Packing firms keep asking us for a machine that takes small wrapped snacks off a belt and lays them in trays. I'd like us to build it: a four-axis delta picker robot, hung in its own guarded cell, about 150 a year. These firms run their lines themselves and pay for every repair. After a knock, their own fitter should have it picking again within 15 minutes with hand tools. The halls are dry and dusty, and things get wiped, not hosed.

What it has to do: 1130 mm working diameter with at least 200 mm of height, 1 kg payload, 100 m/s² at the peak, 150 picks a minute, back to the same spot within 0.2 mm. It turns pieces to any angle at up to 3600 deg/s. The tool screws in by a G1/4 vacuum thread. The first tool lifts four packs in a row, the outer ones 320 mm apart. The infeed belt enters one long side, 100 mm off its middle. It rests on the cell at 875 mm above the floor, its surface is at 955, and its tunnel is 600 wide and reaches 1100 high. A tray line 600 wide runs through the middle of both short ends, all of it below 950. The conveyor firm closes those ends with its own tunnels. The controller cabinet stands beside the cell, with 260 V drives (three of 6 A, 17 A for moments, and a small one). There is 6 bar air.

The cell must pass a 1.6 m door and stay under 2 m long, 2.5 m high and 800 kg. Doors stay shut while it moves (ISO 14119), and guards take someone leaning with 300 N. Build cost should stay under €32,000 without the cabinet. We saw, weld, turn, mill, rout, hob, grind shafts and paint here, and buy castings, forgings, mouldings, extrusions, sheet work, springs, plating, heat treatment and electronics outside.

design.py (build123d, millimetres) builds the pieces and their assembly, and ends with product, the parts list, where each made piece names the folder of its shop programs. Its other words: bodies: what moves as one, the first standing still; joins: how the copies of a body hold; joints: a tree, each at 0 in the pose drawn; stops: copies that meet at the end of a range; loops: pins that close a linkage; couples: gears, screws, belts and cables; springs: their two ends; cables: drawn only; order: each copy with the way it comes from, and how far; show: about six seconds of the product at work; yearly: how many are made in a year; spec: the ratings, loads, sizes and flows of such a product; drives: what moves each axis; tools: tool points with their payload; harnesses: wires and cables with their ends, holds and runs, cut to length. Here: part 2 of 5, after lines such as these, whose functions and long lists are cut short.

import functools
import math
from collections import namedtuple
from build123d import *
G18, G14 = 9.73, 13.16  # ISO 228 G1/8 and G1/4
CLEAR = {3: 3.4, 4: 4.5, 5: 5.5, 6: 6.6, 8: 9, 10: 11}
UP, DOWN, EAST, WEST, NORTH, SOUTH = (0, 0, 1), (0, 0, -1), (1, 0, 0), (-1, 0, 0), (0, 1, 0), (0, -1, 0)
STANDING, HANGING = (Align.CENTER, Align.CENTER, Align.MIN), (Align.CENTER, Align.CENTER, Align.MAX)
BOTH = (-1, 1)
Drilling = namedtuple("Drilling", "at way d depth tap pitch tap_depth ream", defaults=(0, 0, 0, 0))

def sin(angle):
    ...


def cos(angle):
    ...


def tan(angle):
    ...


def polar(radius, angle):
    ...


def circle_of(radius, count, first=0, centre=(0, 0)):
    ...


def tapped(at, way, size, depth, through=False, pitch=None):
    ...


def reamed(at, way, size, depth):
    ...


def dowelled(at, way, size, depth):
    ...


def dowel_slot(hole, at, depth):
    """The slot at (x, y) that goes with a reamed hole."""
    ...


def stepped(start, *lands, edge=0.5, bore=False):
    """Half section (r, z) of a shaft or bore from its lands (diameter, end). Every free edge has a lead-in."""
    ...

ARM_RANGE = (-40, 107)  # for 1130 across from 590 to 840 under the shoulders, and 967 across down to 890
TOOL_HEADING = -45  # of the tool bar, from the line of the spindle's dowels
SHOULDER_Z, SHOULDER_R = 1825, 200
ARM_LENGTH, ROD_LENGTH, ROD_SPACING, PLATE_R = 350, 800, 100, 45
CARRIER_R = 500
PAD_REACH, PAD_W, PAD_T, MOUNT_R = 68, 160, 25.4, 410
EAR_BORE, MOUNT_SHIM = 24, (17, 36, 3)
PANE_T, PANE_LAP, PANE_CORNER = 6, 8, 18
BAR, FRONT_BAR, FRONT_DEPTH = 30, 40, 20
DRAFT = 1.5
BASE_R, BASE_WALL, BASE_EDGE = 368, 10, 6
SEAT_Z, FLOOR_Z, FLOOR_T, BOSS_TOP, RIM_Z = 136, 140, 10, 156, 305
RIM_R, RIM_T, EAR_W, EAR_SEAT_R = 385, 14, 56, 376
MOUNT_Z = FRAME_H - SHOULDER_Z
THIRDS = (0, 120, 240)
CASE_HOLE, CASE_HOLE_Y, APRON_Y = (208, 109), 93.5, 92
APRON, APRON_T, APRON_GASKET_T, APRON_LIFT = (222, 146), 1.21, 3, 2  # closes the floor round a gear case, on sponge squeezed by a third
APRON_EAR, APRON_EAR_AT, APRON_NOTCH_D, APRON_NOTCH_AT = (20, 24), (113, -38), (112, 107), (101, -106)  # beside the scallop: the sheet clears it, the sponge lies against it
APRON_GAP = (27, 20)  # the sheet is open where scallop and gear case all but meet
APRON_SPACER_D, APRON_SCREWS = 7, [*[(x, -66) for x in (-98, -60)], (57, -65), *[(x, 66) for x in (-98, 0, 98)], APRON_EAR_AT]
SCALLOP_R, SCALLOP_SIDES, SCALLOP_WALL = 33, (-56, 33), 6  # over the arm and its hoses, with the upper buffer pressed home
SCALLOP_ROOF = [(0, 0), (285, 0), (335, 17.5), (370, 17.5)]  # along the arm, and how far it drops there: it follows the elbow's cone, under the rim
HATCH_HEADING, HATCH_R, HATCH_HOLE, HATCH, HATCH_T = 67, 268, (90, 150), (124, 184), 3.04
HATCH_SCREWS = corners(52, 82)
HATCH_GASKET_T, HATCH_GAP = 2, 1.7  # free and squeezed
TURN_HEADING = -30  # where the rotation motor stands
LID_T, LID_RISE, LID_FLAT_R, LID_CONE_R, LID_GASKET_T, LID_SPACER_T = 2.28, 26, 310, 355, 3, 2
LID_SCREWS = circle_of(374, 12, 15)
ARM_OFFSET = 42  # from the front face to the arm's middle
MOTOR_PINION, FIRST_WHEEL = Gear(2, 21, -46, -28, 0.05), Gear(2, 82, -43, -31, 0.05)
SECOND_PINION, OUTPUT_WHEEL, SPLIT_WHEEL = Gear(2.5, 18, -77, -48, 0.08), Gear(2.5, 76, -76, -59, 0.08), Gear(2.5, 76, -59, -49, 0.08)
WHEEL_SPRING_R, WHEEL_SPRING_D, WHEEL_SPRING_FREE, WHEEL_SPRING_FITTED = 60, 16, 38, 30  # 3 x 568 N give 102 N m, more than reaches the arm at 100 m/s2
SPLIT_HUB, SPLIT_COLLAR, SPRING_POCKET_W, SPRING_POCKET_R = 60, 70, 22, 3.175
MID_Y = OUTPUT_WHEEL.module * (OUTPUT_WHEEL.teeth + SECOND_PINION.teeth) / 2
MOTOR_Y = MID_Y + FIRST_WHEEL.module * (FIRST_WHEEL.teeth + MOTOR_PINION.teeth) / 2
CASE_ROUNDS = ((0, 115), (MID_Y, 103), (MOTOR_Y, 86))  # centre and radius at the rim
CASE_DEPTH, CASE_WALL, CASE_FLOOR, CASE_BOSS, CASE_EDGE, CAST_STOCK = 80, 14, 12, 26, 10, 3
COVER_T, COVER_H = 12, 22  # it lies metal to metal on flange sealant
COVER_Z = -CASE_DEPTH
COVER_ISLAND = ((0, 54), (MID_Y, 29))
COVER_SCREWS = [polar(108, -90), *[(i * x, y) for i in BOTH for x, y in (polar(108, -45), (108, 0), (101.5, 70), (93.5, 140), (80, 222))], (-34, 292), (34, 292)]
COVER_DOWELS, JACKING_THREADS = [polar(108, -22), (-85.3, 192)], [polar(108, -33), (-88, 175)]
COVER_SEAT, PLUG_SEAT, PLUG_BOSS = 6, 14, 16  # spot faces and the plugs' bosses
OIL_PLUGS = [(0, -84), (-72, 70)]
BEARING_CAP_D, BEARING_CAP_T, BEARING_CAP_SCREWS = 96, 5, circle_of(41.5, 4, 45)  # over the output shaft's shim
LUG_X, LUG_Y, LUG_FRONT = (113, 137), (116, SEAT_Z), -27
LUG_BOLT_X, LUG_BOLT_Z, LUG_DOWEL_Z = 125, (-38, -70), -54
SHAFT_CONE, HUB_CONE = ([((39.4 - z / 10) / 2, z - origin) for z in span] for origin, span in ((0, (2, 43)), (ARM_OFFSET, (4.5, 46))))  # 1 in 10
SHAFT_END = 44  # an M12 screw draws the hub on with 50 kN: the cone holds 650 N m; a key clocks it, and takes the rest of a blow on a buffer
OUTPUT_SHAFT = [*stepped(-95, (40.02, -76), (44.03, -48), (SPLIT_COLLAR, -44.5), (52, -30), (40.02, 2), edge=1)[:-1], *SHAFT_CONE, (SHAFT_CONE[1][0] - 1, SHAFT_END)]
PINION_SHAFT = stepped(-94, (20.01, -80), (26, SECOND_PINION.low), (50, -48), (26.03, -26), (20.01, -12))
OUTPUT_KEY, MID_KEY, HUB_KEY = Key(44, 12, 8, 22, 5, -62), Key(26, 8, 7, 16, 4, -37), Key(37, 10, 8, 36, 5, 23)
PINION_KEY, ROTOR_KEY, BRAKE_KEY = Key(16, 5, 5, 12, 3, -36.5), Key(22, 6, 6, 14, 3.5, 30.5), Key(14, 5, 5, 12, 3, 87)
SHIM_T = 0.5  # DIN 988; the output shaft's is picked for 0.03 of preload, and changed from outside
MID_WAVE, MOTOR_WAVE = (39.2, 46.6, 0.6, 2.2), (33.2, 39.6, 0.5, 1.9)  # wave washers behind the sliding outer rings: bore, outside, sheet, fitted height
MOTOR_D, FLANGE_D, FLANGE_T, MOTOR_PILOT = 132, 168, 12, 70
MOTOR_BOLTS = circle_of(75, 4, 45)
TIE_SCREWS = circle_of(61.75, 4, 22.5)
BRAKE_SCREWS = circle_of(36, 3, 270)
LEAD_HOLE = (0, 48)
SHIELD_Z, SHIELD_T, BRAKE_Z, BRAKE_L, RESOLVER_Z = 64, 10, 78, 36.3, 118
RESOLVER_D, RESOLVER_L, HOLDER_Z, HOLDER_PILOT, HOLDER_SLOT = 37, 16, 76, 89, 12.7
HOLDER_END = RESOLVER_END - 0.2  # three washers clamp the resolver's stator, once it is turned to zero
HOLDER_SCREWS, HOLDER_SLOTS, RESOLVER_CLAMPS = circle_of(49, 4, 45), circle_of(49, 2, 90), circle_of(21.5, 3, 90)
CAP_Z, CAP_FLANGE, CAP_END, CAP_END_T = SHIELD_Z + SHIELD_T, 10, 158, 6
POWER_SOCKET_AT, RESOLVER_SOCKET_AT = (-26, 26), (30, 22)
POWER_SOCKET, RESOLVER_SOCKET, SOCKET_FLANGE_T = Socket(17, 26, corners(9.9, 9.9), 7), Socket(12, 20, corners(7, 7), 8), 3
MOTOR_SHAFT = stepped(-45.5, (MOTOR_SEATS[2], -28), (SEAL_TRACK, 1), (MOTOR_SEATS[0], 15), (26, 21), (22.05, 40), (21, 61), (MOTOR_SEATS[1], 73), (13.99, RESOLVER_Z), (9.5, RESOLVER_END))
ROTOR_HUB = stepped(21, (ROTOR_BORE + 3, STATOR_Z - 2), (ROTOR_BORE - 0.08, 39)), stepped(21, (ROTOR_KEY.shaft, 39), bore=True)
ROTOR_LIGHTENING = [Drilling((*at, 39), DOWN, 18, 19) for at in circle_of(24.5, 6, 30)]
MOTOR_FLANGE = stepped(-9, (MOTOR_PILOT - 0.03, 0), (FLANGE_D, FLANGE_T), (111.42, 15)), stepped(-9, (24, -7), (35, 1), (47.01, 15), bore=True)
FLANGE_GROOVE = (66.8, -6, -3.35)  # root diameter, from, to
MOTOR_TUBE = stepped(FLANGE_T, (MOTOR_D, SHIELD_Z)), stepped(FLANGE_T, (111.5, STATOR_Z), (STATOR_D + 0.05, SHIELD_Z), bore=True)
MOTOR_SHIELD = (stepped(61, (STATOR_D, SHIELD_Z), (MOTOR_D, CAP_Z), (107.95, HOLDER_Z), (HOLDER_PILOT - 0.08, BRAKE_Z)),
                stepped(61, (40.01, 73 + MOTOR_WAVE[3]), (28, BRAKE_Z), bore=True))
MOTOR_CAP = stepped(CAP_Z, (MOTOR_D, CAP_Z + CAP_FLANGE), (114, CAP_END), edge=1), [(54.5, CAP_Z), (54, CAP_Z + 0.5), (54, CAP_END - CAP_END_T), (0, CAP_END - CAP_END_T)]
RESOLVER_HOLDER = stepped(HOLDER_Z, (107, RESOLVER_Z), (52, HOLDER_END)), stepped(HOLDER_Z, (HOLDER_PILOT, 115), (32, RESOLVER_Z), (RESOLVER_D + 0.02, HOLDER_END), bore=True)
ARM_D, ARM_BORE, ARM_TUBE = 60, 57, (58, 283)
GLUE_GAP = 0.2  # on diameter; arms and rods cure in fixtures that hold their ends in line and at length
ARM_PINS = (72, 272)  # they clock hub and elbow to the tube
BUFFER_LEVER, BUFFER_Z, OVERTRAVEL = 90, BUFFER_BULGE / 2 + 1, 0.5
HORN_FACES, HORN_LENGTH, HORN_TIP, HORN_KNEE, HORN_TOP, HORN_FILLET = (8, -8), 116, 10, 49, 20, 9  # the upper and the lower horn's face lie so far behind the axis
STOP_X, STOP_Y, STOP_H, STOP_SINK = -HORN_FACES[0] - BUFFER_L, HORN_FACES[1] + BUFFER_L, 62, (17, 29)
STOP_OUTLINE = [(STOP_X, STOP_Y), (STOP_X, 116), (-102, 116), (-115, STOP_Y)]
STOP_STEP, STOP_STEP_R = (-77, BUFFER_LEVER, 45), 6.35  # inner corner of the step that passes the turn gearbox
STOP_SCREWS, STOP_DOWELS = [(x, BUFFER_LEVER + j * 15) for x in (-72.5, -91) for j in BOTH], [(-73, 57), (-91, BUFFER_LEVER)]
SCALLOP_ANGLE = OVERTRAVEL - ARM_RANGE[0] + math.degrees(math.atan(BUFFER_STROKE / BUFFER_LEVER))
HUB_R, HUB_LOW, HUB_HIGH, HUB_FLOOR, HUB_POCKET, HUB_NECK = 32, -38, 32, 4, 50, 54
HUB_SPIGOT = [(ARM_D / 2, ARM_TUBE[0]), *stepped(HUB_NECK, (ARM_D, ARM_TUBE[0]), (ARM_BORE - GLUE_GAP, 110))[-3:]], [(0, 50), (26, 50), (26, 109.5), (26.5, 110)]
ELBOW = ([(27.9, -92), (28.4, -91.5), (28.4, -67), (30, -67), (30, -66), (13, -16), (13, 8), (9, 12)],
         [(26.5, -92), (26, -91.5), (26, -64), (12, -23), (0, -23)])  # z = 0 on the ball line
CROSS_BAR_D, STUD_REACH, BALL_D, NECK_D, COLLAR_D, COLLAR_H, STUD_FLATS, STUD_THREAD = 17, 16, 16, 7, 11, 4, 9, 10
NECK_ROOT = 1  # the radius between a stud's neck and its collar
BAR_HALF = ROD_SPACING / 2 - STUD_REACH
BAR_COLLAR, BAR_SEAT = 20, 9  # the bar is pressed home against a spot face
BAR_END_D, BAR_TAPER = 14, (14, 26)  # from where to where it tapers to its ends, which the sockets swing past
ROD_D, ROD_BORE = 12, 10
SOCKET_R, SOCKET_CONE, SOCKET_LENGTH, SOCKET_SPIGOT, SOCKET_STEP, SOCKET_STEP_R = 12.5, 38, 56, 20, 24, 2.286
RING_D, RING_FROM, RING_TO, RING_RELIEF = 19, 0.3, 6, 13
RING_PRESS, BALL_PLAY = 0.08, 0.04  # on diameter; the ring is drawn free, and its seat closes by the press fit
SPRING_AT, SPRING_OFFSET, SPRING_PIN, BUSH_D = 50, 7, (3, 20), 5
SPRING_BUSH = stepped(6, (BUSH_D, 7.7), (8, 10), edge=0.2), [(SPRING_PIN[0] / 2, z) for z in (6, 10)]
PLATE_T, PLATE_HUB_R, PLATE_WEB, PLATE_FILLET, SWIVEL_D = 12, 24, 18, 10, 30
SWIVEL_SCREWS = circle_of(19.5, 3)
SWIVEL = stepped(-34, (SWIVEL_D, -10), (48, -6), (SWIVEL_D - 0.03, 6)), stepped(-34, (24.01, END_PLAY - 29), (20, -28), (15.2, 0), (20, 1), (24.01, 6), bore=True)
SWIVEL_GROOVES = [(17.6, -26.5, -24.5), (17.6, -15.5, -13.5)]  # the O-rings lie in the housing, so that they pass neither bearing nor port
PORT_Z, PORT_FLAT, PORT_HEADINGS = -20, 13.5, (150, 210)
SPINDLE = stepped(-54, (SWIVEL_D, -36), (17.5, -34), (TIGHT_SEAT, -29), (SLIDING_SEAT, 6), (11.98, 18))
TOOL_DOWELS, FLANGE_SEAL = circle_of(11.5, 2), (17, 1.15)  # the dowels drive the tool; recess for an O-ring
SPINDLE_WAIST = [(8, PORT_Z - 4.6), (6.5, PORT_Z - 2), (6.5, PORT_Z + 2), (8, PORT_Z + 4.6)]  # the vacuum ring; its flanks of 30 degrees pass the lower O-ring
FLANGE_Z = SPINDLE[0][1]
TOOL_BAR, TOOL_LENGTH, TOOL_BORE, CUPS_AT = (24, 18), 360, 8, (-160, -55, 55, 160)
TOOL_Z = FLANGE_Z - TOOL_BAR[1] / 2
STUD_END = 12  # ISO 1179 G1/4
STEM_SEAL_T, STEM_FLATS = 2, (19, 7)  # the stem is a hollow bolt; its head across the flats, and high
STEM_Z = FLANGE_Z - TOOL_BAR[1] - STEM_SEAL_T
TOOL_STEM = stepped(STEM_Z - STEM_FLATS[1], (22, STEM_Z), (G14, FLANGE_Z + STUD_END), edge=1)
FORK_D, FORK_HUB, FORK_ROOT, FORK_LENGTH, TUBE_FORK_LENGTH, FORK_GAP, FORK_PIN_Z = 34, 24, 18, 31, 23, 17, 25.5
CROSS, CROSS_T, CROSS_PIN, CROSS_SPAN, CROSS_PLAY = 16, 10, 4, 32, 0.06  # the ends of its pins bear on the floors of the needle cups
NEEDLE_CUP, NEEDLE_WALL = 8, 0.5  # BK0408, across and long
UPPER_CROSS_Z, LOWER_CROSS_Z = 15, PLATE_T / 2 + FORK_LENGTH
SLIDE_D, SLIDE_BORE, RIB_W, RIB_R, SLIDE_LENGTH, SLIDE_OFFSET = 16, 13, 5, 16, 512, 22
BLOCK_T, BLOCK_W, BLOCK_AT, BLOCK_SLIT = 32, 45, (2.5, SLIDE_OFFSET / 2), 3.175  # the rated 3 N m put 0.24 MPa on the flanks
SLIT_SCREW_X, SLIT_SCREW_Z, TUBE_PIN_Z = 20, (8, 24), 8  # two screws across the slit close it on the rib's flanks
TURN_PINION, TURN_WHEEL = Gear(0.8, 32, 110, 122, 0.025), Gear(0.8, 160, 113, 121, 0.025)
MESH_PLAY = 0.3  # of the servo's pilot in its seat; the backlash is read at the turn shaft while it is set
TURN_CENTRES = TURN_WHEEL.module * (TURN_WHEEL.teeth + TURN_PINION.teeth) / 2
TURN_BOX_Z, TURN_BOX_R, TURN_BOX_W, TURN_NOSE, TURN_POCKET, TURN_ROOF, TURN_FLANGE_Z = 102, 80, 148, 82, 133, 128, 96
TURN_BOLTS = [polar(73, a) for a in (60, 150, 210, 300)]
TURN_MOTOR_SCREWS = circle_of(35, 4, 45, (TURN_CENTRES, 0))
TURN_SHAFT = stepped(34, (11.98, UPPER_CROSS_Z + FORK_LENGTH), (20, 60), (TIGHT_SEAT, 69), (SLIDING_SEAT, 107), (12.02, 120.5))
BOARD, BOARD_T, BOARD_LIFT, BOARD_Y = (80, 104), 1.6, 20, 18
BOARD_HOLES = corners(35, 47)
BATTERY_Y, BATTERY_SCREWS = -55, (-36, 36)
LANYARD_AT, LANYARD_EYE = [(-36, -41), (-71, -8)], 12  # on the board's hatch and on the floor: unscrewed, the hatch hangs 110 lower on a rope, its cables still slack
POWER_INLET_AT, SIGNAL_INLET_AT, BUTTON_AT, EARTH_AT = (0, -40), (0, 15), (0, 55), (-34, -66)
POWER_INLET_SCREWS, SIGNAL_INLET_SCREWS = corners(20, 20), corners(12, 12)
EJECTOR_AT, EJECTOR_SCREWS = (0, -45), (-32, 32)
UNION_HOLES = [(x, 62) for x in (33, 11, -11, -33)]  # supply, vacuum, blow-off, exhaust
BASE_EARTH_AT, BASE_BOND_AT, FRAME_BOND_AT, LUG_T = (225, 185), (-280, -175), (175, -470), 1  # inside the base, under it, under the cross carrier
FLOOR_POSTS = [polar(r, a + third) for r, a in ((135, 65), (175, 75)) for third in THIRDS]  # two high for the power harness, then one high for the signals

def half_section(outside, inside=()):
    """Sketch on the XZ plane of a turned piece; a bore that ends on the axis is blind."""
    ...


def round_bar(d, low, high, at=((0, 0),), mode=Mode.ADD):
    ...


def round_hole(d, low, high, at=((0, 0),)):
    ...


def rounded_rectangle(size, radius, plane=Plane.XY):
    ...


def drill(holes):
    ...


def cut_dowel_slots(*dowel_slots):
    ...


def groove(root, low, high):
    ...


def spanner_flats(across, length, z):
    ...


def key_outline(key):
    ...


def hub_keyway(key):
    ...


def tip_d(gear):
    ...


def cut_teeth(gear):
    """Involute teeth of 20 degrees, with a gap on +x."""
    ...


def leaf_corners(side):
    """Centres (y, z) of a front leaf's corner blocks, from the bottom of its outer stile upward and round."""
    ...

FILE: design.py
def front_pane(side):
    blocks = leaf_corners(side)
    with BuildPart() as sheet:
        with BuildSketch() as outline:
            Polygon(*blocks[::side], align=None)
            offset(amount=PANE_LAP - FRONT_BAR / 2, kind=Kind.INTERSECTION)
            chamfer(outline.vertices().sort_by_distance(blocks[4])[1:], PANE_CORNER)
            with Locations(blocks[4]):
                RectangleRounded(FRONT_BAR + 5, FRONT_BAR + 5, 4, mode=Mode.SUBTRACT)
                Rectangle(FRONT_BAR, 1.5 * FRONT_BAR, rotation=270 - 45 * side, align=(Align.MIN, Align.CENTER), mode=Mode.SUBTRACT)
        extrude(amount=PANE_T / 2, both=True)
    return sheet.part


def make_narrow_front_pane():
    return front_pane(1)


def make_wide_front_pane():
    return front_pane(-1)


# ---------------------------------------------------------------- base
def turned_by(angle, points):
    return [(x * cos(angle) - y * sin(angle), x * sin(angle) + y * cos(angle)) for x, y in points]


def in_thirds(points, first=0):
    return [point for third in THIRDS for point in turned_by(first + third, points)]


MOUNT_HOLES = circle_of(MOUNT_R, 3, 60)
INNER_LUG_DOWELS, OUTER_LUG_DOWELS = (in_thirds([(SHOULDER_R + i * LUG_BOLT_X, ARM_OFFSET - LUG_DOWEL_Z)]) for i in BOTH)
BASE_DOWEL_HOLES = [reamed((*at, SEAT_Z), UP, 8.02, BOSS_TOP - SEAT_Z + 2) for at in INNER_LUG_DOWELS]
BASE_SLOTS = [dowel_slot(hole, at, 10) for hole, at in zip(BASE_DOWEL_HOLES, OUTER_LUG_DOWELS)]
BASE_HOLES = [*[tapped((*at, SEAT_Z), UP, 10, BOSS_TOP - SEAT_Z, through=True) for at in in_thirds([(SHOULDER_R + i * LUG_BOLT_X, ARM_OFFSET - z) for i in BOTH for z in LUG_BOLT_Z])],
              *BASE_DOWEL_HOLES,
              *[tapped((*at, SEAT_Z), UP, 6, 14, through=True) for at in turned_by(TURN_HEADING, TURN_BOLTS)],
              *[tapped((*at, SEAT_Z), UP, 5, 14, through=True) for at in in_thirds([(HATCH_R + x, y) for x, y in HATCH_SCREWS], HATCH_HEADING)],
              *[tapped((*at, FLOOR_Z), UP, 4, FLOOR_T, through=True) for at in FLOOR_POSTS + in_thirds([(SHOULDER_R + x, APRON_Y + y) for x, y in APRON_SCREWS])],
              *[tapped((*at, FLOOR_Z), UP, 4, FLOOR_T, through=True) for at in turned_by(HATCH_HEADING + THIRDS[2], [(HATCH_R + x, y) for x, y in LANYARD_AT[1:]])],
              *[tapped((*at, FLOOR_Z), UP, 5, FLOOR_T, through=True) for at in (BASE_EARTH_AT, BASE_BOND_AT)]]
EAR_HOLES = [Drilling((*at, RIM_Z + CAST_STOCK), DOWN, EAR_BORE, RIM_Z - MOUNT_Z + 3 * CAST_STOCK) for at in MOUNT_HOLES]
RIM_HOLES = [tapped((*at, RIM_Z), DOWN, 6, RIM_T, through=True) for at in LID_SCREWS]
LEAN = tan(DRAFT)


def drafted_block(size, radius, place, low, high):
    """Grows from its size at low toward high."""
    grown = LEAN * abs(high - low)
    ends = [rounded_rectangle([side + 2 * g for side in size], radius + g, Plane(place * Pos(0, 0, z))) for g, z in ((0, low), (grown, high))]
    return Solid.make_loft([end.wire() for end in ends], ruled=True)


def arm_scallops(grown=0):
    """Room for the three raised arms: troughs that open downward, with draft on their sides."""
    (near, far), top, flare = SCALLOP_SIDES, SCALLOP_R + grown, SCALLOP_R * LEAN / cos(SCALLOP_ANGLE)
    with BuildSketch() as section:
        Polygon((-top, near - grown + flare), (2 * top, near - grown - 2 * flare), (2 * top, far + grown + 2 * flare), (-top, far + grown - flare), align=None)
        fillet(section.vertices().group_by(Axis.X)[0], top)
    trough = Solid.make_loft([Pos(drop, 0, along) * section.wire() for along, drop in SCALLOP_ROOF], ruled=True)
    return [Rot(0, 0, third) * Pos(SHOULDER_R, 0, 0) * Rot(0, 90 - SCALLOP_ANGLE, 0) * trough for third in THIRDS]


@functools.cache
def base_casting():
    """The bowl as cast, with stock on its seats, its ears and its rim."""
    low, top, inside = SEAT_Z - CAST_STOCK, RIM_Z + CAST_STOCK, FLOOR_Z + FLOOR_T
    radius = lambda r, z: (r - LEAN * (RIM_Z - z), z)
    with BuildPart() as bowl:
        with BuildSketch(Plane.XZ) as section:
            Polygon((0, FLOOR_Z), radius(BASE_R, FLOOR_Z), radius(BASE_R, RIM_Z - RIM_T), radius(RIM_R, RIM_Z - RIM_T), radius(RIM_R, top),
                    radius(BASE_R - BASE_WALL, top), radius(BASE_R - BASE_WALL, inside), (0, inside), align=None)
            fillet(section.vertices().sort_by_distance(radius(BASE_R, FLOOR_Z))[0], BASE_EDGE)
            fillet([section.vertices().sort_by_distance(at)[0] for at in (radius(BASE_R - BASE_WALL, inside), radius(BASE_R, RIM_Z - RIM_T))], 3)
        revolve(axis=Axis.Z)
        within = Solid.make_cone(radius(BASE_R - 4, inside - 4)[0], radius(BASE_R - 4, RIM_Z)[0], RIM_Z - inside + 4, Plane.XY.offset(inside - 4))
        add([bulge & within for bulge in arm_scallops(SCALLOP_WALL)])
        add(arm_scallops(), mode=Mode.SUBTRACT)
        for third in THIRDS:
            turn = Rot(0, 0, third)
            for i in BOTH:
                seat = turn * Pos(SHOULDER_R + i * LUG_BOLT_X, ARM_OFFSET - LUG_DOWEL_Z)
                add([drafted_block((24, 52), 11, seat, low, FLOOR_Z + 2), drafted_block((24, 52), 11, seat, BOSS_TOP, inside - 2)])
            hatch = turn * Rot(0, 0, HATCH_HEADING) * Pos(HATCH_R, 0)
            add(drafted_block(HATCH, 10, hatch, low, FLOOR_Z + 2))
            add(drafted_block((72, EAR_W), 12, turn * Rot(0, 0, 60) * Pos(BASE_R + 29, 0), MOUNT_Z - CAST_STOCK, top))
            add(drafted_block(HATCH_HOLE, 10, hatch, inside + 1, low - 1), mode=Mode.SUBTRACT)
            add(drafted_block(CASE_HOLE, 8, turn * Pos(SHOULDER_R, CASE_HOLE_Y), inside + 1, low - 1), mode=Mode.SUBTRACT)
        with Locations((0, 0, low)):
            Cone(TURN_BOX_R, TURN_BOX_R + 1, FLOOR_Z + 2 - low, align=STANDING)
        nose = Rot(0, 0, TURN_HEADING) * Pos(TURN_CENTRES, 0)
        add(drafted_block((TURN_NOSE, TURN_NOSE), 9, nose, low, FLOOR_Z + 2))
        add(drafted_block((68, 68), 6, nose, inside + 1, low - 1), mode=Mode.SUBTRACT)
    return bowl.part


def make_base():
    with BuildPart() as base:
        add(base_casting())
        round_bar(2 * CARRIER_R, SEAT_Z, RIM_Z, mode=Mode.INTERSECT)
        with Locations((0, 0, MOUNT_Z)):
            with PolarLocations(EAR_SEAT_R, 3, 60):
                Box(100, 100, 2 * CAST_STOCK, align=(Align.MIN, Align.CENTER, Align.MAX), mode=Mode.SUBTRACT)
        drill(EAR_HOLES + BASE_HOLES + RIM_HOLES)
        cut_dowel_slots(*BASE_SLOTS)
    return base.part


LID_MANDREL = [(0, 0), (LID_FLAT_R, 0), (LID_CONE_R, LID_RISE), (RIM_R, LID_RISE)]
LID_HOLES = [Drilling((*at, LID_RISE), DOWN, 7, LID_T + 1) for at in LID_SCREWS]


def make_lid():
    """Upside down, as it is spun."""
    mitre = LID_T * math.tan(math.atan2(LID_RISE, LID_CONE_R - LID_FLAT_R) / 2)
    with BuildPart() as lid:
        with BuildSketch(Plane.XZ):
            Polygon((0, -LID_T), (LID_FLAT_R + mitre, -LID_T), (LID_CONE_R + mitre, LID_RISE - LID_T), (RIM_R, LID_RISE - LID_T), *LID_MANDREL[::-1], align=None)
        revolve(axis=Axis.Z)
        drill(LID_HOLES)
    return lid.part


def make_lid_gasket():
    with BuildPart() as gasket:
        round_bar(2 * RIM_R, 0, LID_GASKET_T)
        round_hole(2 * (BASE_R - BASE_WALL), 0, LID_GASKET_T)
        round_hole(12.5, 0, LID_GASKET_T, LID_SCREWS)
    return gasket.part


def apron(window, notch, thickness, hole):
    with BuildPart() as sheet:
        extrude(rounded_rectangle(APRON, 14), thickness)
        extrude(rounded_rectangle(APRON_EAR, 6, Plane((*APRON_EAR_AT, 0))), thickness)
        round_hole(notch, 0, thickness, [APRON_NOTCH_AT])
        extrude(Pos(0, ARM_OFFSET - APRON_Y) * window, thickness, mode=Mode.SUBTRACT)
        round_hole(hole, 0, thickness, APRON_SCREWS)
    return sheet.part


def make_case_apron():
    length, depth = 202, CASE_DEPTH + COVER_T
    with BuildSketch() as window:
        with Locations((0, depth / 2)):
            RectangleRounded(length, depth + 4, 3)
        with Locations((length / 2, 0)):
            Rectangle(*APRON_GAP, align=(Align.MAX, Align.CENTER))
    return apron(window.sketch, APRON_NOTCH_D[0], APRON_T, CLEAR[4])


def make_apron_gasket():
    """Its window is a millimetre smaller than case and cover all round."""
    front, back = (95.6, 1), (97.6, CASE_DEPTH + COVER_T - 1)
    with BuildSketch() as window:
        Polygon(front, back, (-back[0], back[1]), (-front[0], front[1]), align=None)
        fillet(window.vertices().group_by(Axis.Y)[0], 5)
    return apron(window.sketch, APRON_NOTCH_D[1], APRON_GASKET_T, APRON_SPACER_D)


def around(centre, points):
    return [(centre[0] + x, centre[1] + y) for x, y in points]


def hatch_threads(size, points):
    return [tapped((*at, 0), DOWN, size, HATCH_T, through=True) for at in points]


INLET_SCREWS = around(POWER_INLET_AT, POWER_INLET_SCREWS) + around(SIGNAL_INLET_AT, SIGNAL_INLET_SCREWS)
CONNECTOR_HATCH_HOLES = hatch_threads(3, INLET_SCREWS) + hatch_threads(4, [EARTH_AT])
BOARD_HATCH_HOLES = hatch_threads(3, around((0, BOARD_Y), BOARD_HOLES) + [(x, BATTERY_Y) for x in BATTERY_SCREWS]) + hatch_threads(4, LANYARD_AT[:1])
AIR_HATCH_HOLES = hatch_threads(3, around(EJECTOR_AT, [(x, 0) for x in EJECTOR_SCREWS]))


def hatch(openings, threads):
    with BuildPart() as plate:
        extrude(rounded_rectangle(HATCH, 10), -HATCH_T)
        round_hole(CLEAR[5], -HATCH_T, 0, HATCH_SCREWS)
        for d, at in openings:
            round_hole(d, -HATCH_T, 0, [at])
        drill(threads)
    return plate.part


def make_hatch_gasket():
    with BuildPart() as gasket:
        extrude(rounded_rectangle(HATCH, 10), HATCH_GASKET_T)
        extrude(rounded_rectangle(HATCH_HOLE, 10), HATCH_GASKET_T, mode=Mode.SUBTRACT)
        round_hole(CLEAR[5], 0, HATCH_GASKET_T, HATCH_SCREWS)
    return gasket.part


def make_connector_hatch():
    return hatch([(40.5, POWER_INLET_AT), (23.5, SIGNAL_INLET_AT), (19.2, BUTTON_AT)], CONNECTOR_HATCH_HOLES)


def make_board_hatch():
    return hatch([], BOARD_HATCH_HOLES)


def make_air_hatch():
    return hatch([(14.3, at) for at in UNION_HOLES], AIR_HATCH_HOLES)


# ---------------------------------------------------------------- main gear
def belt_line(rounds, grown=0, z=0):
    """The outline of a band round circles (y, radius) that stand on the y axis."""
    rounds = [(y, r + grown) for y, r in rounds]
    slopes = [math.degrees(math.asin((a[1] - b[1]) / (b[0] - a[0]))) for a, b in zip(rounds, rounds[1:])]
    on = lambda k, angle, side=1: (side * rounds[k][1] * cos(angle), rounds[k][0] + rounds[k][1] * sin(angle))
    with BuildSketch(Plane.XY.offset(z)) as outline:
        with BuildLine():
            ThreePointArc(on(0, slopes[0], -1), on(0, -90), on(0, slopes[0]))
            ThreePointArc(on(-1, slopes[-1]), on(-1, 90), on(-1, slopes[-1], -1))
            for side in BOTH:
                for k, slope in enumerate(slopes):
                    Line(on(k, slope, side), on(k + 1, slope, side))
                    if k:
                        ThreePointArc(on(k, slopes[k - 1], side), on(k, (slopes[k - 1] + slope) / 2, side), on(k, slope, side))
        make_face()
    return outline.sketch


def drafted_pad(rounds, grown, root, tip, edge=0):
    """Narrows from z = root to z = tip, where its edge is rounded."""
    with BuildPart() as pad:
        extrude(belt_line(rounds, grown, root), abs(tip - root), dir=(0, 0, tip - root))
        draft(pad.faces().filter_by(Plane.XY, reverse=True), Plane((0, 0, root), z_dir=(0, 0, tip - root)), DRAFT)
        if edge:
            fillet(pad.edges().group_by(Axis.Z)[-1 if tip > root else 0], edge)
    return pad.part


CASE_MOTOR_HOLES = [tapped((*at, 0), DOWN, 6, 15) for at in around((0, MOTOR_Y), MOTOR_BOLTS)]
CASE_STOP_HOLES = [tapped((*at, 0), DOWN, 10, 19.5) for at in STOP_SCREWS] + [dowelled((*at, 0), DOWN, 8, 14) for at in STOP_DOWELS]
CASE_RIM_HOLES = [tapped((*at, -CASE_DEPTH), UP, 6, 16) for at in COVER_SCREWS] + [dowelled((*at, -CASE_DEPTH), UP, 6, 11) for at in COVER_DOWELS]
LUG_HOLES = [*[Drilling((i * LUG_BOLT_X, LUG_Y[1], z), SOUTH, CLEAR[10], 21) for i in BOTH for z in LUG_BOLT_Z],
             *[dowelled((i * LUG_BOLT_X, LUG_Y[1], LUG_DOWEL_Z), SOUTH, 8, 21) for i in BOTH]]
Seat = namedtuple("Seat", "y d mouth floor")
CASE_FRONT_SEATS = [Seat(0, 62, 0, -7.5), Seat(MOTOR_Y, MOTOR_PILOT, 0, -CASE_FLOOR - 1)]  # lip seal, motor
CASE_INNER_SEATS = [Seat(0, 67.96, -CASE_BOSS, -11), Seat(MID_Y, 47.01, -CASE_BOSS, -12)]  # 32008, 6204
CASE_RELIEFS = [Seat(0, 58, -11, -7), Seat(MID_Y, 36, -12, -10.5)]
CASE_BOSSES = ((0, 42), (MID_Y, 31))
STOP_PAD, STOP_PAD_AT = (38, 70), (-81, 82)  # inside, behind the stop block
COVER_SEATS = [Seat(0, 68.01, 0, -COVER_H - 0.5), CASE_INNER_SEATS[1]._replace(mouth=0, floor=-14 - MID_WAVE[3] - SHIM_T)]
COVER_MOUTH = COVER_SEATS[0]._replace(mouth=-COVER_H, floor=0)  # the rear cup slides in from outside
COVER_SCREW_HOLES = [Drilling((*at, CAST_STOCK), DOWN, CLEAR[6], CAST_STOCK + COVER_T + 1) for at in COVER_SCREWS]
COVER_DOWEL_HOLE = reamed((*COVER_DOWELS[0], 0), DOWN, 6.02, COVER_T + 2)
COVER_SLOT = dowel_slot(COVER_DOWEL_HOLE, COVER_DOWELS[1], 9)
COVER_HOLES = [COVER_DOWEL_HOLE, *[tapped((*at, 0), DOWN, 6, COVER_T, through=True) for at in JACKING_THREADS]]
COVER_PLUG_HOLES = [tapped((*at, 0), DOWN, 12, PLUG_SEAT, through=True, pitch=1.5) for at in OIL_PLUGS]  # DIN 908 M12 x 1.5
COVER_CAP_HOLES = [tapped((*at, -COVER_H), UP, 5, 13) for at in BEARING_CAP_SCREWS]
SCREW_SPOT, PLUG_SPOT, LEAD_IN = 11, 19, 0.5
CAP_SPIGOT = OUTPUT_SHAFT[0][1] - SHIM_T - COVER_Z + COVER_H
BEARING_CAP = stepped(-BEARING_CAP_T, (BEARING_CAP_D, 0), (67.95, CAP_SPIGOT)), [(0, 1), (28, 1), (28, CAP_SPIGOT - 0.5), (28.5, CAP_SPIGOT)]
BEARING_CAP_GROOVE = (64.8, 1.5, 4.15)
BEARING_CAP_HOLES = [Drilling((*at, -BEARING_CAP_T), UP, CLEAR[5], BEARING_CAP_T + 1) for at in BEARING_CAP_SCREWS]


def bore_seats(seats, lead_in=LEAD_IN):
    for seat in seats:
        round_hole(seat.d, *sorted((seat.mouth, seat.floor)), [(0, seat.y)])
        if lead_in:
            mouth = Plane((0, seat.y, seat.mouth), z_dir=(0, 0, seat.floor - seat.mouth))
            add(Solid.make_cone(seat.d / 2 + lead_in, seat.d / 2 - lead_in, 2 * lead_in, mouth), mode=Mode.SUBTRACT)

@functools.cache
def gear_case_casting():
    with BuildPart() as case:
        add(drafted_pad(CASE_ROUNDS, 0, -CASE_DEPTH - CAST_STOCK, CAST_STOCK, CASE_EDGE))
        for i in BOTH:
            add(drafted_block((LUG_X[1] - LUG_X[0] - 2, LUG_Y[1] - LUG_Y[0] + 5), 2, Pos(i * sum(LUG_X) / 2, sum(LUG_Y) / 2), LUG_FRONT, -CASE_DEPTH - CAST_STOCK))
            add(drafted_block((30, 16), 2, Pos(i * (LUG_X[0] - 5), sum(LUG_Y) / 2), LUG_FRONT, -CASE_DEPTH - CAST_STOCK))
        add(drafted_pad(CASE_ROUNDS, -CASE_WALL, -CASE_DEPTH - CAST_STOCK, -CASE_FLOOR, 5), mode=Mode.SUBTRACT)
        for y, r in CASE_BOSSES:
            with Locations((0, y, -CASE_BOSS - CAST_STOCK)):
                Cone(r, r + 3, CASE_BOSS + CAST_STOCK - CASE_FLOOR + 1, align=STANDING)
        fillet([wire.edge() for wire in case.faces().filter_by_position(Axis.Z, -CASE_FLOOR - 0.01, -CASE_FLOOR + 0.01)[0].inner_wires()], 4)
        with Locations(*[(*hole.at[:2], -CASE_BOSS + 3) for hole in CASE_MOTOR_HOLES]):
            Cone(7, 8, CASE_BOSS - CASE_FLOOR - 2, align=STANDING)
        add(drafted_block(STOP_PAD, 10, Pos(STOP_PAD_AT), -CASE_BOSS - 2, 1 - CASE_FLOOR))
    return case.part


def make_gear_case():
    with BuildPart() as case:
        add(gear_case_casting())
        round_bar(4 * MOTOR_Y, -CASE_DEPTH, 0, mode=Mode.INTERSECT)
        for y, r in CASE_BOSSES:
            round_hole(2 * r + 8, -CASE_BOSS - 2 * CAST_STOCK, -CASE_BOSS, [(0, y)])
        with Locations(*[(i * (LUG_X[0] + 15), y, -CASE_DEPTH) for i in BOTH for y in (LUG_Y[0] - 5, LUG_Y[1] + 5)]):
            Box(36, 10, CASE_DEPTH, align=STANDING, mode=Mode.SUBTRACT)
        bore_seats(CASE_FRONT_SEATS + CASE_INNER_SEATS)
        bore_seats(CASE_RELIEFS, 0)
        drill(CASE_MOTOR_HOLES + CASE_STOP_HOLES + CASE_RIM_HOLES + LUG_HOLES)
    return case.part


@functools.cache
def gear_cover_casting():
    with BuildPart() as cover:
        add(drafted_pad(CASE_ROUNDS, 0, CAST_STOCK, -COVER_T))
        add(drafted_pad(COVER_ISLAND, 0, -COVER_T, -COVER_H - CAST_STOCK, 7))
        with Locations(*[(*at, -PLUG_BOSS) for at in OIL_PLUGS]):
            Cone(12, 12.5, PLUG_BOSS - COVER_T, align=STANDING)
        fillet([edge for root in cover.faces().filter_by(Plane.XY).sort_by(Axis.Z)[-2].inner_wires() for edge in root.edges()], 3.5)
    return cover.part


def make_gear_cover():
    """z = 0 on its inner face."""
    with BuildPart() as cover:
        add(gear_cover_casting())
        round_bar(4 * MOTOR_Y, -COVER_H, 0, mode=Mode.INTERSECT)
        round_hole(SCREW_SPOT, -COVER_H, -COVER_SEAT, COVER_SCREWS)
        round_hole(PLUG_SPOT, -COVER_H, -PLUG_SEAT, OIL_PLUGS)
        bore_seats([*COVER_SEATS, COVER_MOUTH])
        drill(COVER_SCREW_HOLES + COVER_HOLES + COVER_PLUG_HOLES + COVER_CAP_HOLES)
        cut_dowel_slots(COVER_SLOT)
    return cover.part


def make_bearing_cap():
    """z = 0 on the cover."""
    with BuildPart() as cap:
        revolve(half_section(*BEARING_CAP), Axis.Z)
        groove(*BEARING_CAP_GROOVE)
        drill(BEARING_CAP_HOLES)
    return cap.part


OUTPUT_SHAFT_THREAD = tapped((0, 0, SHAFT_END), DOWN, 12, 24)
OUTPUT_BLANK = stepped(OUTPUT_WHEEL.low, (tip_d(OUTPUT_WHEEL), OUTPUT_WHEEL.high), (SPLIT_HUB - 0.04, -48)), stepped(OUTPUT_WHEEL.low, (44, -48), bore=True)
SPLIT_BLANK = stepped(SPLIT_WHEEL.low, (tip_d(SPLIT_WHEEL), SPLIT_WHEEL.high), (SPLIT_COLLAR, -48.1)), stepped(SPLIT_WHEEL.low, (SPLIT_HUB, -48.1), bore=True)
FIRST_BLANK = stepped(-48, (44, FIRST_WHEEL.low), (tip_d(FIRST_WHEEL), FIRST_WHEEL.high), (44, -27)), stepped(-48, (26, -27), bore=True)
PINION_BLANK = stepped(MOTOR_PINION.low, (tip_d(MOTOR_PINION), MOTOR_PINION.high)), stepped(MOTOR_PINION.low, (16, MOTOR_PINION.high), bore=True)
OUTPUT_LIGHTENING, FIRST_LIGHTENING = (46, circle_of(60, 3, 60)), (44, circle_of(51, 6, 30))  # they cut the wheels' inertia
# The springs drop in free; a service screw holds the halves wound up until they are in mesh.
SERVICE_AT = polar(80, 30)
SERVICE_HOLE, SERVICE_THREAD = Drilling((*SERVICE_AT, OUTPUT_WHEEL.high), DOWN, CLEAR[6], 18), tapped((*SERVICE_AT, SPLIT_WHEEL.low), UP, 6, 10, through=True)
OUTPUT_POCKETS, SPLIT_POCKETS = ([Rot(0, 0, third) * Pos(WHEEL_SPRING_R, j * (WHEEL_SPRING_FREE - WHEEL_SPRING_FITTED) / 2) for third in THIRDS] for j in (1, -1))


def make_output_shaft():
    with BuildPart() as shaft:
        revolve(half_section(OUTPUT_SHAFT), Axis.Z)
        for key in (OUTPUT_KEY, HUB_KEY):
            extrude(key_outline(key), key.h, mode=Mode.SUBTRACT)
        drill([OUTPUT_SHAFT_THREAD])
    return shaft.part


def make_pinion_shaft():
    with BuildPart() as shaft:
        revolve(half_section(PINION_SHAFT), Axis.Z)
        extrude(key_outline(MID_KEY), MID_KEY.h, mode=Mode.SUBTRACT)
        cut_teeth(SECOND_PINION)
    return shaft.part


def keyed_gear(blank, gear, key, lightening=None):
    with BuildPart() as wheel:
        revolve(half_section(*blank), Axis.Z)
        hub_keyway(key)
        if lightening:
            round_hole(lightening[0], gear.low, gear.high, lightening[1])
        cut_teeth(gear)
    return wheel.part


def wheel_half(blank, gear, pockets, hole, key=None):
    with BuildPart() as wheel:
        revolve(half_section(*blank), Axis.Z)
        if key:
            hub_keyway(key)
        round_hole(OUTPUT_LIGHTENING[0], gear.low, gear.high, OUTPUT_LIGHTENING[1])
        with BuildSketch(Plane.XY.offset(SPLIT_WHEEL.low)):
            with Locations(*pockets):
                RectangleRounded(SPRING_POCKET_W, WHEEL_SPRING_FREE, SPRING_POCKET_R)
        extrude(amount=WHEEL_SPRING_D / 2, both=True, mode=Mode.SUBTRACT)
        drill([hole])
        cut_teeth(gear)
    return wheel.part


def make_output_wheel():
    return wheel_half(OUTPUT_BLANK, OUTPUT_WHEEL, OUTPUT_POCKETS, SERVICE_HOLE, OUTPUT_KEY)


def make_split_wheel():
    """It turns on the output wheel's hub, under the shaft's collar."""
    return wheel_half(SPLIT_BLANK, SPLIT_WHEEL, SPLIT_POCKETS, SERVICE_THREAD)


def make_first_wheel():
    return keyed_gear(FIRST_BLANK, FIRST_WHEEL, MID_KEY, FIRST_LIGHTENING)


def make_motor_pinion():
    return keyed_gear(PINION_BLANK, MOTOR_PINION, PINION_KEY)


# ---------------------------------------------------------------- main motor
FLANGE_HOLES = [Drilling((*at, 0), UP, CLEAR[size], FLANGE_T + 1) for size, ring in ((6, MOTOR_BOLTS), (4, TIE_SCREWS)) for at in ring]
FLANGE_SINK = (8, 5)
MOTOR_TUBE_HOLES = [tapped((*at, z), way, 4, 12) for z, way in ((FLANGE_T, UP), (SHIELD_Z, DOWN)) for at in TIE_SCREWS]
SHIELD_HOLES = [*[Drilling((*at, CAP_Z), DOWN, CLEAR[4], SHIELD_T + 1) for at in TIE_SCREWS], Drilling((*LEAD_HOLE, MOTOR_SHIELD[0][0][1]), UP, 9, 18),
                *[tapped((*at, BRAKE_Z), DOWN, 4, 12) for at in BRAKE_SCREWS], *[tapped((*at, HOLDER_Z), DOWN, 4, 10) for at in HOLDER_SCREWS]]
SOCKET_SCREWS = around(POWER_SOCKET_AT, POWER_SOCKET.screws) + around(RESOLVER_SOCKET_AT, RESOLVER_SOCKET.screws)
MOTOR_CAP_HOLES = [*[Drilling((*at, CAP_Z), UP, CLEAR[4], CAP_FLANGE + 1) for at in TIE_SCREWS],
                   *[Drilling((*at, CAP_END), DOWN, socket.barrel + 0.5, CAP_END_T + 1) for socket, at in ((POWER_SOCKET, POWER_SOCKET_AT), (RESOLVER_SOCKET, RESOLVER_SOCKET_AT))],
                   *[tapped((*at, CAP_END), DOWN, 3, CAP_END_T, through=True) for at in SOCKET_SCREWS]]


def make_motor_shaft():
    with BuildPart() as shaft:
        revolve(half_section(MOTOR_SHAFT), Axis.Z)
        for key in (PINION_KEY, ROTOR_KEY, BRAKE_KEY):
            extrude(key_outline(key), key.h, mode=Mode.SUBTRACT)
        drill([MOTOR_SHAFT_THREAD])
    return shaft.part


MOTOR_SHAFT_THREAD = tapped((0, 0, MOTOR_SHAFT[0][1]), UP, 5, 12)


def make_rotor_hub():
    with BuildPart() as hub:
        revolve(half_section(*ROTOR_HUB), Axis.Z)
        hub_keyway(ROTOR_KEY)
        drill(ROTOR_LIGHTENING)
    return hub.part


def make_motor_flange():
    with BuildPart() as flange:
        revolve(half_section(*MOTOR_FLANGE), Axis.Z)
        groove(*FLANGE_GROOVE)
        Box(MOTOR_D, MOTOR_D, FLANGE_D, mode=Mode.INTERSECT)
        drill(FLANGE_HOLES)
        round_hole(FLANGE_SINK[0], 0, FLANGE_SINK[1], TIE_SCREWS)
    return flange.part


def turned_piece(sections, holes=()):
    with BuildPart() as piece:
        revolve(half_section(*sections), Axis.Z)
        if holes:
            drill(holes)
    return piece.part


def make_motor_tube():
    return turned_piece(MOTOR_TUBE, MOTOR_TUBE_HOLES)


def make_motor_shield():
    return turned_piece(MOTOR_SHIELD, SHIELD_HOLES)


def make_motor_cap():
    return turned_piece(MOTOR_CAP, MOTOR_CAP_HOLES)


HOLDER_HOLES = [*[Drilling((*at, RESOLVER_Z), DOWN, CLEAR[4], RESOLVER_Z - HOLDER_Z + 1) for at in HOLDER_SCREWS],
                *[Drilling((*at, RESOLVER_Z), DOWN, 8.5, 4) for at in BRAKE_SCREWS], *[tapped((*at, HOLDER_END), DOWN, 3, 9) for at in RESOLVER_CLAMPS]]


def make_resolver_holder():
    """A bell over the brake, centred on the shield's pilot; the leads of winding and brake rise in its two slots."""
    with BuildPart() as holder:
        revolve(half_section(*RESOLVER_HOLDER), Axis.Z)
        with BuildSketch(Plane.XY.offset(HOLDER_Z)):
            for x, y in HOLDER_SLOTS:
                SlotCenterPoint((x, 1.2 * y), (x, y), HOLDER_SLOT)
        extrude(amount=RESOLVER_Z - HOLDER_Z, mode=Mode.SUBTRACT)
        drill(HOLDER_HOLES)
    return holder.part


# ---------------------------------------------------------------- upper arm: x from the shoulder to the elbow, z along both axes
HUB_BORE = [(HUB_CONE[0][0] + LEAD_IN, HUB_LOW), *HUB_CONE]
HUB_HOLES = [dowelled((ARM_PINS[0], 0, -ARM_BORE / 2), UP, 3, 5)]
ELBOW_HOLES = [Drilling((BAR_SEAT, 0, 0), WEST, CROSS_BAR_D - 0.5, 25, ream=CROSS_BAR_D), dowelled((ARM_BORE / 2, 0, ARM_PINS[1] - ARM_LENGTH), WEST, 3, 5)]
BAR_END = [(BAR_END_D / 2, BAR_TAPER[1]), *stepped(BAR_TAPER[1], (BAR_END_D, BAR_HALF))[2:]]
BAR_MIDDLE = stepped(-BAR_SEAT - 3, (BAR_COLLAR, -BAR_SEAT), (CROSS_BAR_D + 0.05, BAR_TAPER[0]))[1:]
CROSS_BAR = [*[(r, -z) for r, z in BAR_END[::-1]], *BAR_MIDDLE, *BAR_END]
CROSS_BAR_HOLES = [tapped((0, 0, k * BAR_HALF), (0, 0, -k), 6, 13) for k in BOTH]
STUD_RELIEF = (4.6, -1.6, 0)
STUD_SHANK = [*stepped(-STUD_THREAD, (6, 0), (COLLAR_D, COLLAR_H), edge=0.7)[:-2], (COLLAR_D / 2, COLLAR_H)]
NECK_END, BALL_END = (STUD_REACH + k * math.sqrt(BALL_D ** 2 - NECK_D ** 2) / 2 for k in BOTH)
SOCKET_HOLES = [Drilling((0, ROD_D / 2, SPRING_AT), SOUTH, SPRING_PIN[0], ROD_D + 1)]
SOCKET_FLUTES = [Drilling((RING_FROM, y, z), EAST, 1.5, 4.8) for y, z in circle_of(RING_D / 2 - 0.3, 8)]  # their edges bite into the ring, so that it can't turn
SOCKET_TANGENT = polar(SOCKET_R, 10)
SOCKET_SHANK = [(ROD_D / 2, SOCKET_CONE), (ROD_D / 2, SOCKET_LENGTH), *stepped(SOCKET_LENGTH, (ROD_BORE - GLUE_GAP, SOCKET_LENGTH + SOCKET_SPIGOT))[2:]]
SOCKET_SHANK.insert(2, ((ROD_BORE - GLUE_GAP) / 2, SOCKET_LENGTH))


def hub_outline(reach):
    with BuildSketch(Plane.XY.offset(HUB_LOW)) as outline:
        Circle(HUB_R)
        Rectangle(reach, 2 * HUB_R, align=(Align.MIN, Align.CENTER))
    return outline.sketch


def horn_outline():
    """Each horn's face lies square on its buffer just past the end of the range."""
    upper = turned_by(90 + ARM_RANGE[0] - OVERTRAVEL, [(HORN_LENGTH, HORN_FACES[0] - HORN_TIP), (HORN_LENGTH, HORN_FACES[0]), (0, HORN_FACES[0])])
    lower = turned_by(180 + ARM_RANGE[1] + OVERTRAVEL, [(0, -HORN_FACES[1]), (HORN_LENGTH, -HORN_FACES[1])])
    with BuildSketch(Plane.XY.offset(HUB_LOW)) as outline:
        add(hub_outline(HUB_NECK))
        Polygon((HUB_NECK, HORN_KNEE), *upper, *lower, (HUB_NECK, lower[1][1]), align=None)
        fillet([v for v in outline.vertices() if v.X > 1 and abs(v.Y) < HORN_KNEE + 1], HORN_FILLET)
        fillet([v for v in outline.vertices() if math.hypot(v.X, v.Y) > HORN_LENGTH], 3)
    return outline.sketch


def make_arm_hub():
    outside, inside = HUB_SPIGOT
    with BuildPart() as hub:
        extrude(hub_outline(HUB_NECK), HUB_HIGH - HUB_LOW)
        extrude(horn_outline(), HORN_TOP - HUB_LOW)
        with BuildSketch():
            Polygon((HUB_NECK, 0), (outside[-1][1], 0), *[(x, r) for r, x in outside[::-1]], (HUB_NECK, ARM_D / 2), align=None)
        revolve(axis=Axis.X)
        with BuildSketch():
            Polygon((inside[-1][1], 0), *[(x, r) for r, x in inside[::-1]], align=None)
        revolve(axis=Axis.X, mode=Mode.SUBTRACT)
        round_hole(HUB_POCKET, HUB_FLOOR, HUB_HIGH)
        revolve(half_section(HUB_BORE), Axis.Z, mode=Mode.SUBTRACT)
        hub_keyway(HUB_KEY._replace(z=0))
        drill(HUB_HOLES)
    return hub.part


STOP_HOLES = [*[Drilling((*at, 0), UP, CLEAR[10], STOP_H + 1) for at in STOP_SCREWS], *[reamed((*at, 0), UP, 8.02, 13) for at in STOP_DOWELS]]
BUFFER_THREADS = [tapped((STOP_X, BUFFER_LEVER, BUFFER_Z), WEST, 8, 14), tapped((-BUFFER_LEVER, STOP_Y, BUFFER_Z), NORTH, 8, 14)]


def stop_outline():
    with BuildSketch() as outline:
        Polygon(*STOP_OUTLINE, align=None)
        fillet(outline.vertices(), 3)
    return outline.sketch


def make_stop_block():
    """It lies as on the gear case's front face."""
    with BuildPart() as block:
        extrude(stop_outline(), STOP_H)
        with BuildSketch(Plane(STOP_STEP)):
            RectangleRounded(STOP_H, STOP_H, STOP_STEP_R, align=(Align.MAX, Align.MIN))
        extrude(amount=STOP_H, mode=Mode.SUBTRACT)
        round_hole(STOP_SINK[0], STOP_H - STOP_SINK[1], STOP_H, STOP_SCREWS)
        drill(STOP_HOLES + BUFFER_THREADS)
    return block.part


def make_elbow():
    with BuildPart() as elbow:
        revolve(half_section(*ELBOW), Axis.Z)
        with Locations(Plane.YZ.offset(BAR_SEAT)):
            Cylinder((BAR_COLLAR + 1) / 2, BAR_SEAT, align=STANDING, mode=Mode.SUBTRACT)
        drill(ELBOW_HOLES)
    return elbow.part


def make_arm_tube():
    with BuildPart() as tube:
        round_bar(ARM_D, *ARM_TUBE)
        round_hole(ARM_BORE, *ARM_TUBE)
        drill([Drilling((ARM_D / 2, 0, z), WEST, 3, 3) for z in ARM_PINS])
    return tube.part


def make_elbow_bar():
    return turned_piece([CROSS_BAR], CROSS_BAR_HOLES)


def make_ball_stud():
    with BuildPart() as stud:
        with BuildSketch(Plane.XZ) as section:
            with BuildLine():
                Polyline((NECK_D / 2, BALL_END), (0, BALL_END), (0, -STUD_THREAD), *STUD_SHANK, (NECK_D / 2, COLLAR_H), (NECK_D / 2, NECK_END))
                ThreePointArc((NECK_D / 2, NECK_END), (BALL_D / 2, STUD_REACH), (NECK_D / 2, BALL_END))
            make_face()
            fillet(section.vertices().sort_by_distance((NECK_D / 2, COLLAR_H))[0], NECK_ROOT)
        revolve(axis=Axis.Z)
        groove(*STUD_RELIEF)
        spanner_flats(STUD_FLATS, COLLAR_H, COLLAR_H / 2)
    return stud.part


def make_rod_socket():
    """The ball's centre is the origin, the rod runs along +z, and the cup lies on +x."""
    with BuildPart() as socket:
        with BuildSketch(Plane.XZ.rotated((0, 0, 180))):
            with BuildLine():
                ThreePointArc((0, -SOCKET_R), polar(SOCKET_R, -40), SOCKET_TANGENT)
                Polyline(SOCKET_TANGENT, *SOCKET_SHANK, (0, SOCKET_SHANK[-1][1]), (0, -SOCKET_R))
            make_face()
        revolve(axis=Axis.Z)
        with BuildSketch(Plane.XZ):
            with Locations((RING_FROM, SOCKET_STEP)):
                RectangleRounded(2 * SOCKET_R, 4 * SOCKET_R, SOCKET_STEP_R, align=Align.MAX)
        extrude(amount=2 * SOCKET_R, both=True, mode=Mode.SUBTRACT)
        with Locations(Plane((RING_FROM, 0, 0), z_dir=WEST)):
            CounterBoreHole(RING_RELIEF / 2, RING_D / 2, RING_TO - RING_FROM)
        drill(SOCKET_HOLES + SOCKET_FLUTES)
    return socket.part


SEAT_R = (BALL_D + BALL_PLAY + RING_PRESS) / 2
RING_OUTSIDE = stepped(RING_FROM, (RING_D + RING_PRESS, RING_TO), edge=0.3)


def make_bearing_ring():
    with BuildPart() as ring:
        revolve(half_section(RING_OUTSIDE), Axis.Z)
        Sphere(SEAT_R, mode=Mode.SUBTRACT)
    return ring.part


def make_spring_bush():
    return turned_piece(SPRING_BUSH)


# ---------------------------------------------------------------- moving plate, swivel and tool
PLATE_STUDS = [(point, polar(-j, third + 90)) for third in THIRDS for j in BOTH for point in turned_by(third, [(PLATE_R, j * BAR_HALF)])]
PLATE_STUD_HOLES = [tapped((*at, 0), (*way, 0), 6, 13) for at, way in PLATE_STUDS]
PLATE_HOLES = [tapped((*at, PLATE_T / 2), DOWN, 4, PLATE_T, through=True) for at in SWIVEL_SCREWS]
PLATE_SEAT = Seat(0, SWIVEL_D, -PLATE_T / 2, PLATE_T / 2)
SWIVEL_HOLES = [Drilling((*at, -6), DOWN, CLEAR[4], 5) for at in SWIVEL_SCREWS]
PORT_HOLES = [tapped((*polar(PORT_FLAT, a), PORT_Z), (*polar(-1, a), 0), 5, 6.5, through=True) for a in PORT_HEADINGS]
PORT_FLAT_W = 15.875
SPINDLE_THREAD = tapped((0, 0, FLANGE_Z), UP, G14, STUD_END + 2)  # the tool flange's G1/4
SPINDLE_BORE = Drilling((0, 0, FLANGE_Z), UP, 5, PORT_Z - FLANGE_Z + 2)
SPINDLE_HOLES = [Drilling((7.5, 0, PORT_Z), WEST, 3.5, 16), dowelled((6, 0, LOWER_CROSS_Z - FORK_PIN_Z), WEST, 4, 13), *[dowelled((*at, FLANGE_Z), UP, 3, 7) for at in TOOL_DOWELS]]
STEM_WAIST = (11.2, TOOL_Z - 4, FLANGE_Z - 1)
STEM_BORE = Drilling((0, 0, FLANGE_Z + STUD_END), DOWN, 5, STUD_END + TOOL_BAR[1] / 2 + 2)
STEM_PORTS = [Drilling((*polar(STEM_WAIST[0] / 2, a), TOOL_Z), (*polar(-1, a), 0), 3.3, STEM_WAIST[0] + 1) for a in (0, 90)]
BAR_DOWELS = turned_by(-TOOL_HEADING, TOOL_DOWELS)
TOOL_DOWEL_HOLE = reamed((*BAR_DOWELS[0], TOOL_BAR[1] / 2), DOWN, 3.02, 5.5)
TOOL_SLOT = dowel_slot(TOOL_DOWEL_HOLE, BAR_DOWELS[1], 5)
TOOL_BAR_HOLES = [Drilling((0, 0, TOOL_BAR[1] / 2), DOWN, 13.5, TOOL_BAR[1] + 1),
                  *[tapped((x, 0, -TOOL_BAR[1] / 2), UP, G18, 9.5) for x in CUPS_AT],
                  *[tapped((i * TOOL_LENGTH / 2, 0, 0), (-i, 0, 0), G18, 10) for i in BOTH]]


def plate_outline():
    with BuildSketch() as outline:
        Circle(PLATE_HUB_R)
        with PolarLocations(PLATE_R, 3):
            Rectangle(PLATE_T, 2 * BAR_HALF)
            Rectangle(PLATE_R, PLATE_WEB, align=(Align.MAX, Align.CENTER))
        fillet([v for v in outline.vertices() if math.hypot(v.X, v.Y) < PLATE_R], PLATE_FILLET)
    return outline.sketch


def make_moving_plate():
    with BuildPart() as plate:
        extrude(plate_outline(), PLATE_T / 2, both=True)
        bore_seats([PLATE_SEAT])
        drill(PLATE_STUD_HOLES + PLATE_HOLES)
    return plate.part


def make_swivel_housing():
    with BuildPart() as housing:
        revolve(half_section(*SWIVEL), Axis.Z)
        for ring in SWIVEL_GROOVES:
            round_hole(*ring)
        with Locations(*[Rot(0, 0, a) * Pos(PORT_FLAT + 2, 0, PORT_Z) for a in PORT_HEADINGS]):
            Box(4, SWIVEL_D, PORT_FLAT_W, mode=Mode.SUBTRACT)
        drill(SWIVEL_HOLES + PORT_HOLES)
    return housing.part


def make_spindle():
    with BuildPart() as spindle:
        revolve(half_section(SPINDLE), Axis.Z)
        with BuildSketch(Plane.XZ):
            Polygon(*SPINDLE_WAIST[::-1], align=None)
        revolve(axis=Axis.Z, mode=Mode.SUBTRACT)
        round_hole(FLANGE_SEAL[0], FLANGE_Z, FLANGE_Z + FLANGE_SEAL[1])
        drill([SPINDLE_THREAD, SPINDLE_BORE, *SPINDLE_HOLES])
    return spindle.part


def make_tool_stem():
    with BuildPart() as stem:
        revolve(half_section(TOOL_STEM), Axis.Z)
        groove(*STEM_WAIST)
        spanner_flats(*STEM_FLATS, STEM_Z - STEM_FLATS[1] / 2)
        for hole in (STEM_BORE, *STEM_PORTS):
            drill([hole])
    return stem.part


def tool_bar_section():
    with BuildSketch() as section:
        RectangleRounded(*TOOL_BAR, 1.5)
        Circle(TOOL_BORE / 2, mode=Mode.SUBTRACT)
    return section.sketch


def make_tool_bar():
    with BuildPart() as bar:
        extrude(Plane.YZ * tool_bar_section(), TOOL_LENGTH / 2, both=True)
        drill([*TOOL_BAR_HOLES, TOOL_DOWEL_HOLE])
        cut_dowel_slots(TOOL_SLOT)
    return bar.part


# ---------------------------------------------------------------- axis 4
def cross_hole(d, z, across=FORK_D):
    return dowelled((across / 2, 0, z), WEST, d, across + 1)


EAR_HOLE = cross_hole(NEEDLE_CUP, 0)._replace(ream=NEEDLE_CUP - 0.03)
SHAFT_FORK_HOLES = [EAR_HOLE, cross_hole(4, FORK_PIN_Z, FORK_HUB)]
TUBE_FORK_HOLES = [EAR_HOLE, Drilling((0, SLIDE_BORE / 2, TUBE_FORK_LENGTH + TUBE_PIN_Z), SOUTH, 3, SLIDE_BORE + 1)]

CROSS_HOLES = [dowelled(at, way, CROSS_PIN, CROSS + 1) for at, way in (((CROSS / 2, 0, 0), WEST), ((0, CROSS / 2, 0), SOUTH))]
SLIDE_TUBE_HOLES = [Drilling((0, SLIDE_D / 2, TUBE_PIN_Z), SOUTH, 3, SLIDE_D + 1), *[Drilling((i * RIB_R, 0, SLIDE_LENGTH - BLOCK_T / 2), (-i, 0, 0), 3.1, RIB_R - 4) for i in BOTH]]
BLOCK_SCREWS = [((BLOCK_AT[0] + BLOCK_W / 2, 0, BLOCK_T / 2), EAST), *[((SLIT_SCREW_X, BLOCK_AT[1] + BLOCK_W / 2, z), NORTH) for z in SLIT_SCREW_Z]]  # where each head lies, and the way it faces
SLIDE_BLOCK_HOLES = [Drilling(tuple(Vector(head) - Vector(out) * back), tuple(Vector(out) * k), 3.1, BLOCK_W / 2 + 1) for back, k in ((0, -1), (BLOCK_W, 1)) for head, out in BLOCK_SCREWS]
TURN_SHAFT_THREAD = tapped((0, 0, TURN_SHAFT[-1][1]), DOWN, 4, 10)
TURN_SHAFT_HOLES = [cross_hole(4, UPPER_CROSS_Z + FORK_PIN_Z, 12)]
TURN_HOUSING_HOLES = [Drilling((*at, TURN_BOX_Z), DOWN, CLEAR[6], 9) for at in TURN_BOLTS]
TURN_BOX_HOLES = [*[Drilling((*at, SEAT_Z), DOWN, CLEAR[6], SEAT_Z - TURN_BOX_Z + 1) for at in TURN_BOLTS], *[tapped((*at, SEAT_Z), DOWN, 4, 10) for at in TURN_MOTOR_SCREWS]]
SERVO_PILOT, PINION_ROOM = (50 + MESH_PLAY, SEAT_Z - 3.5), (30, 105)  # diameter, floor
TURN_WHEEL_BLANK = stepped(107, (20, TURN_WHEEL.low), (tip_d(TURN_WHEEL), TURN_WHEEL.high), edge=0.3), stepped(107, (12, TURN_WHEEL.high), bore=True)
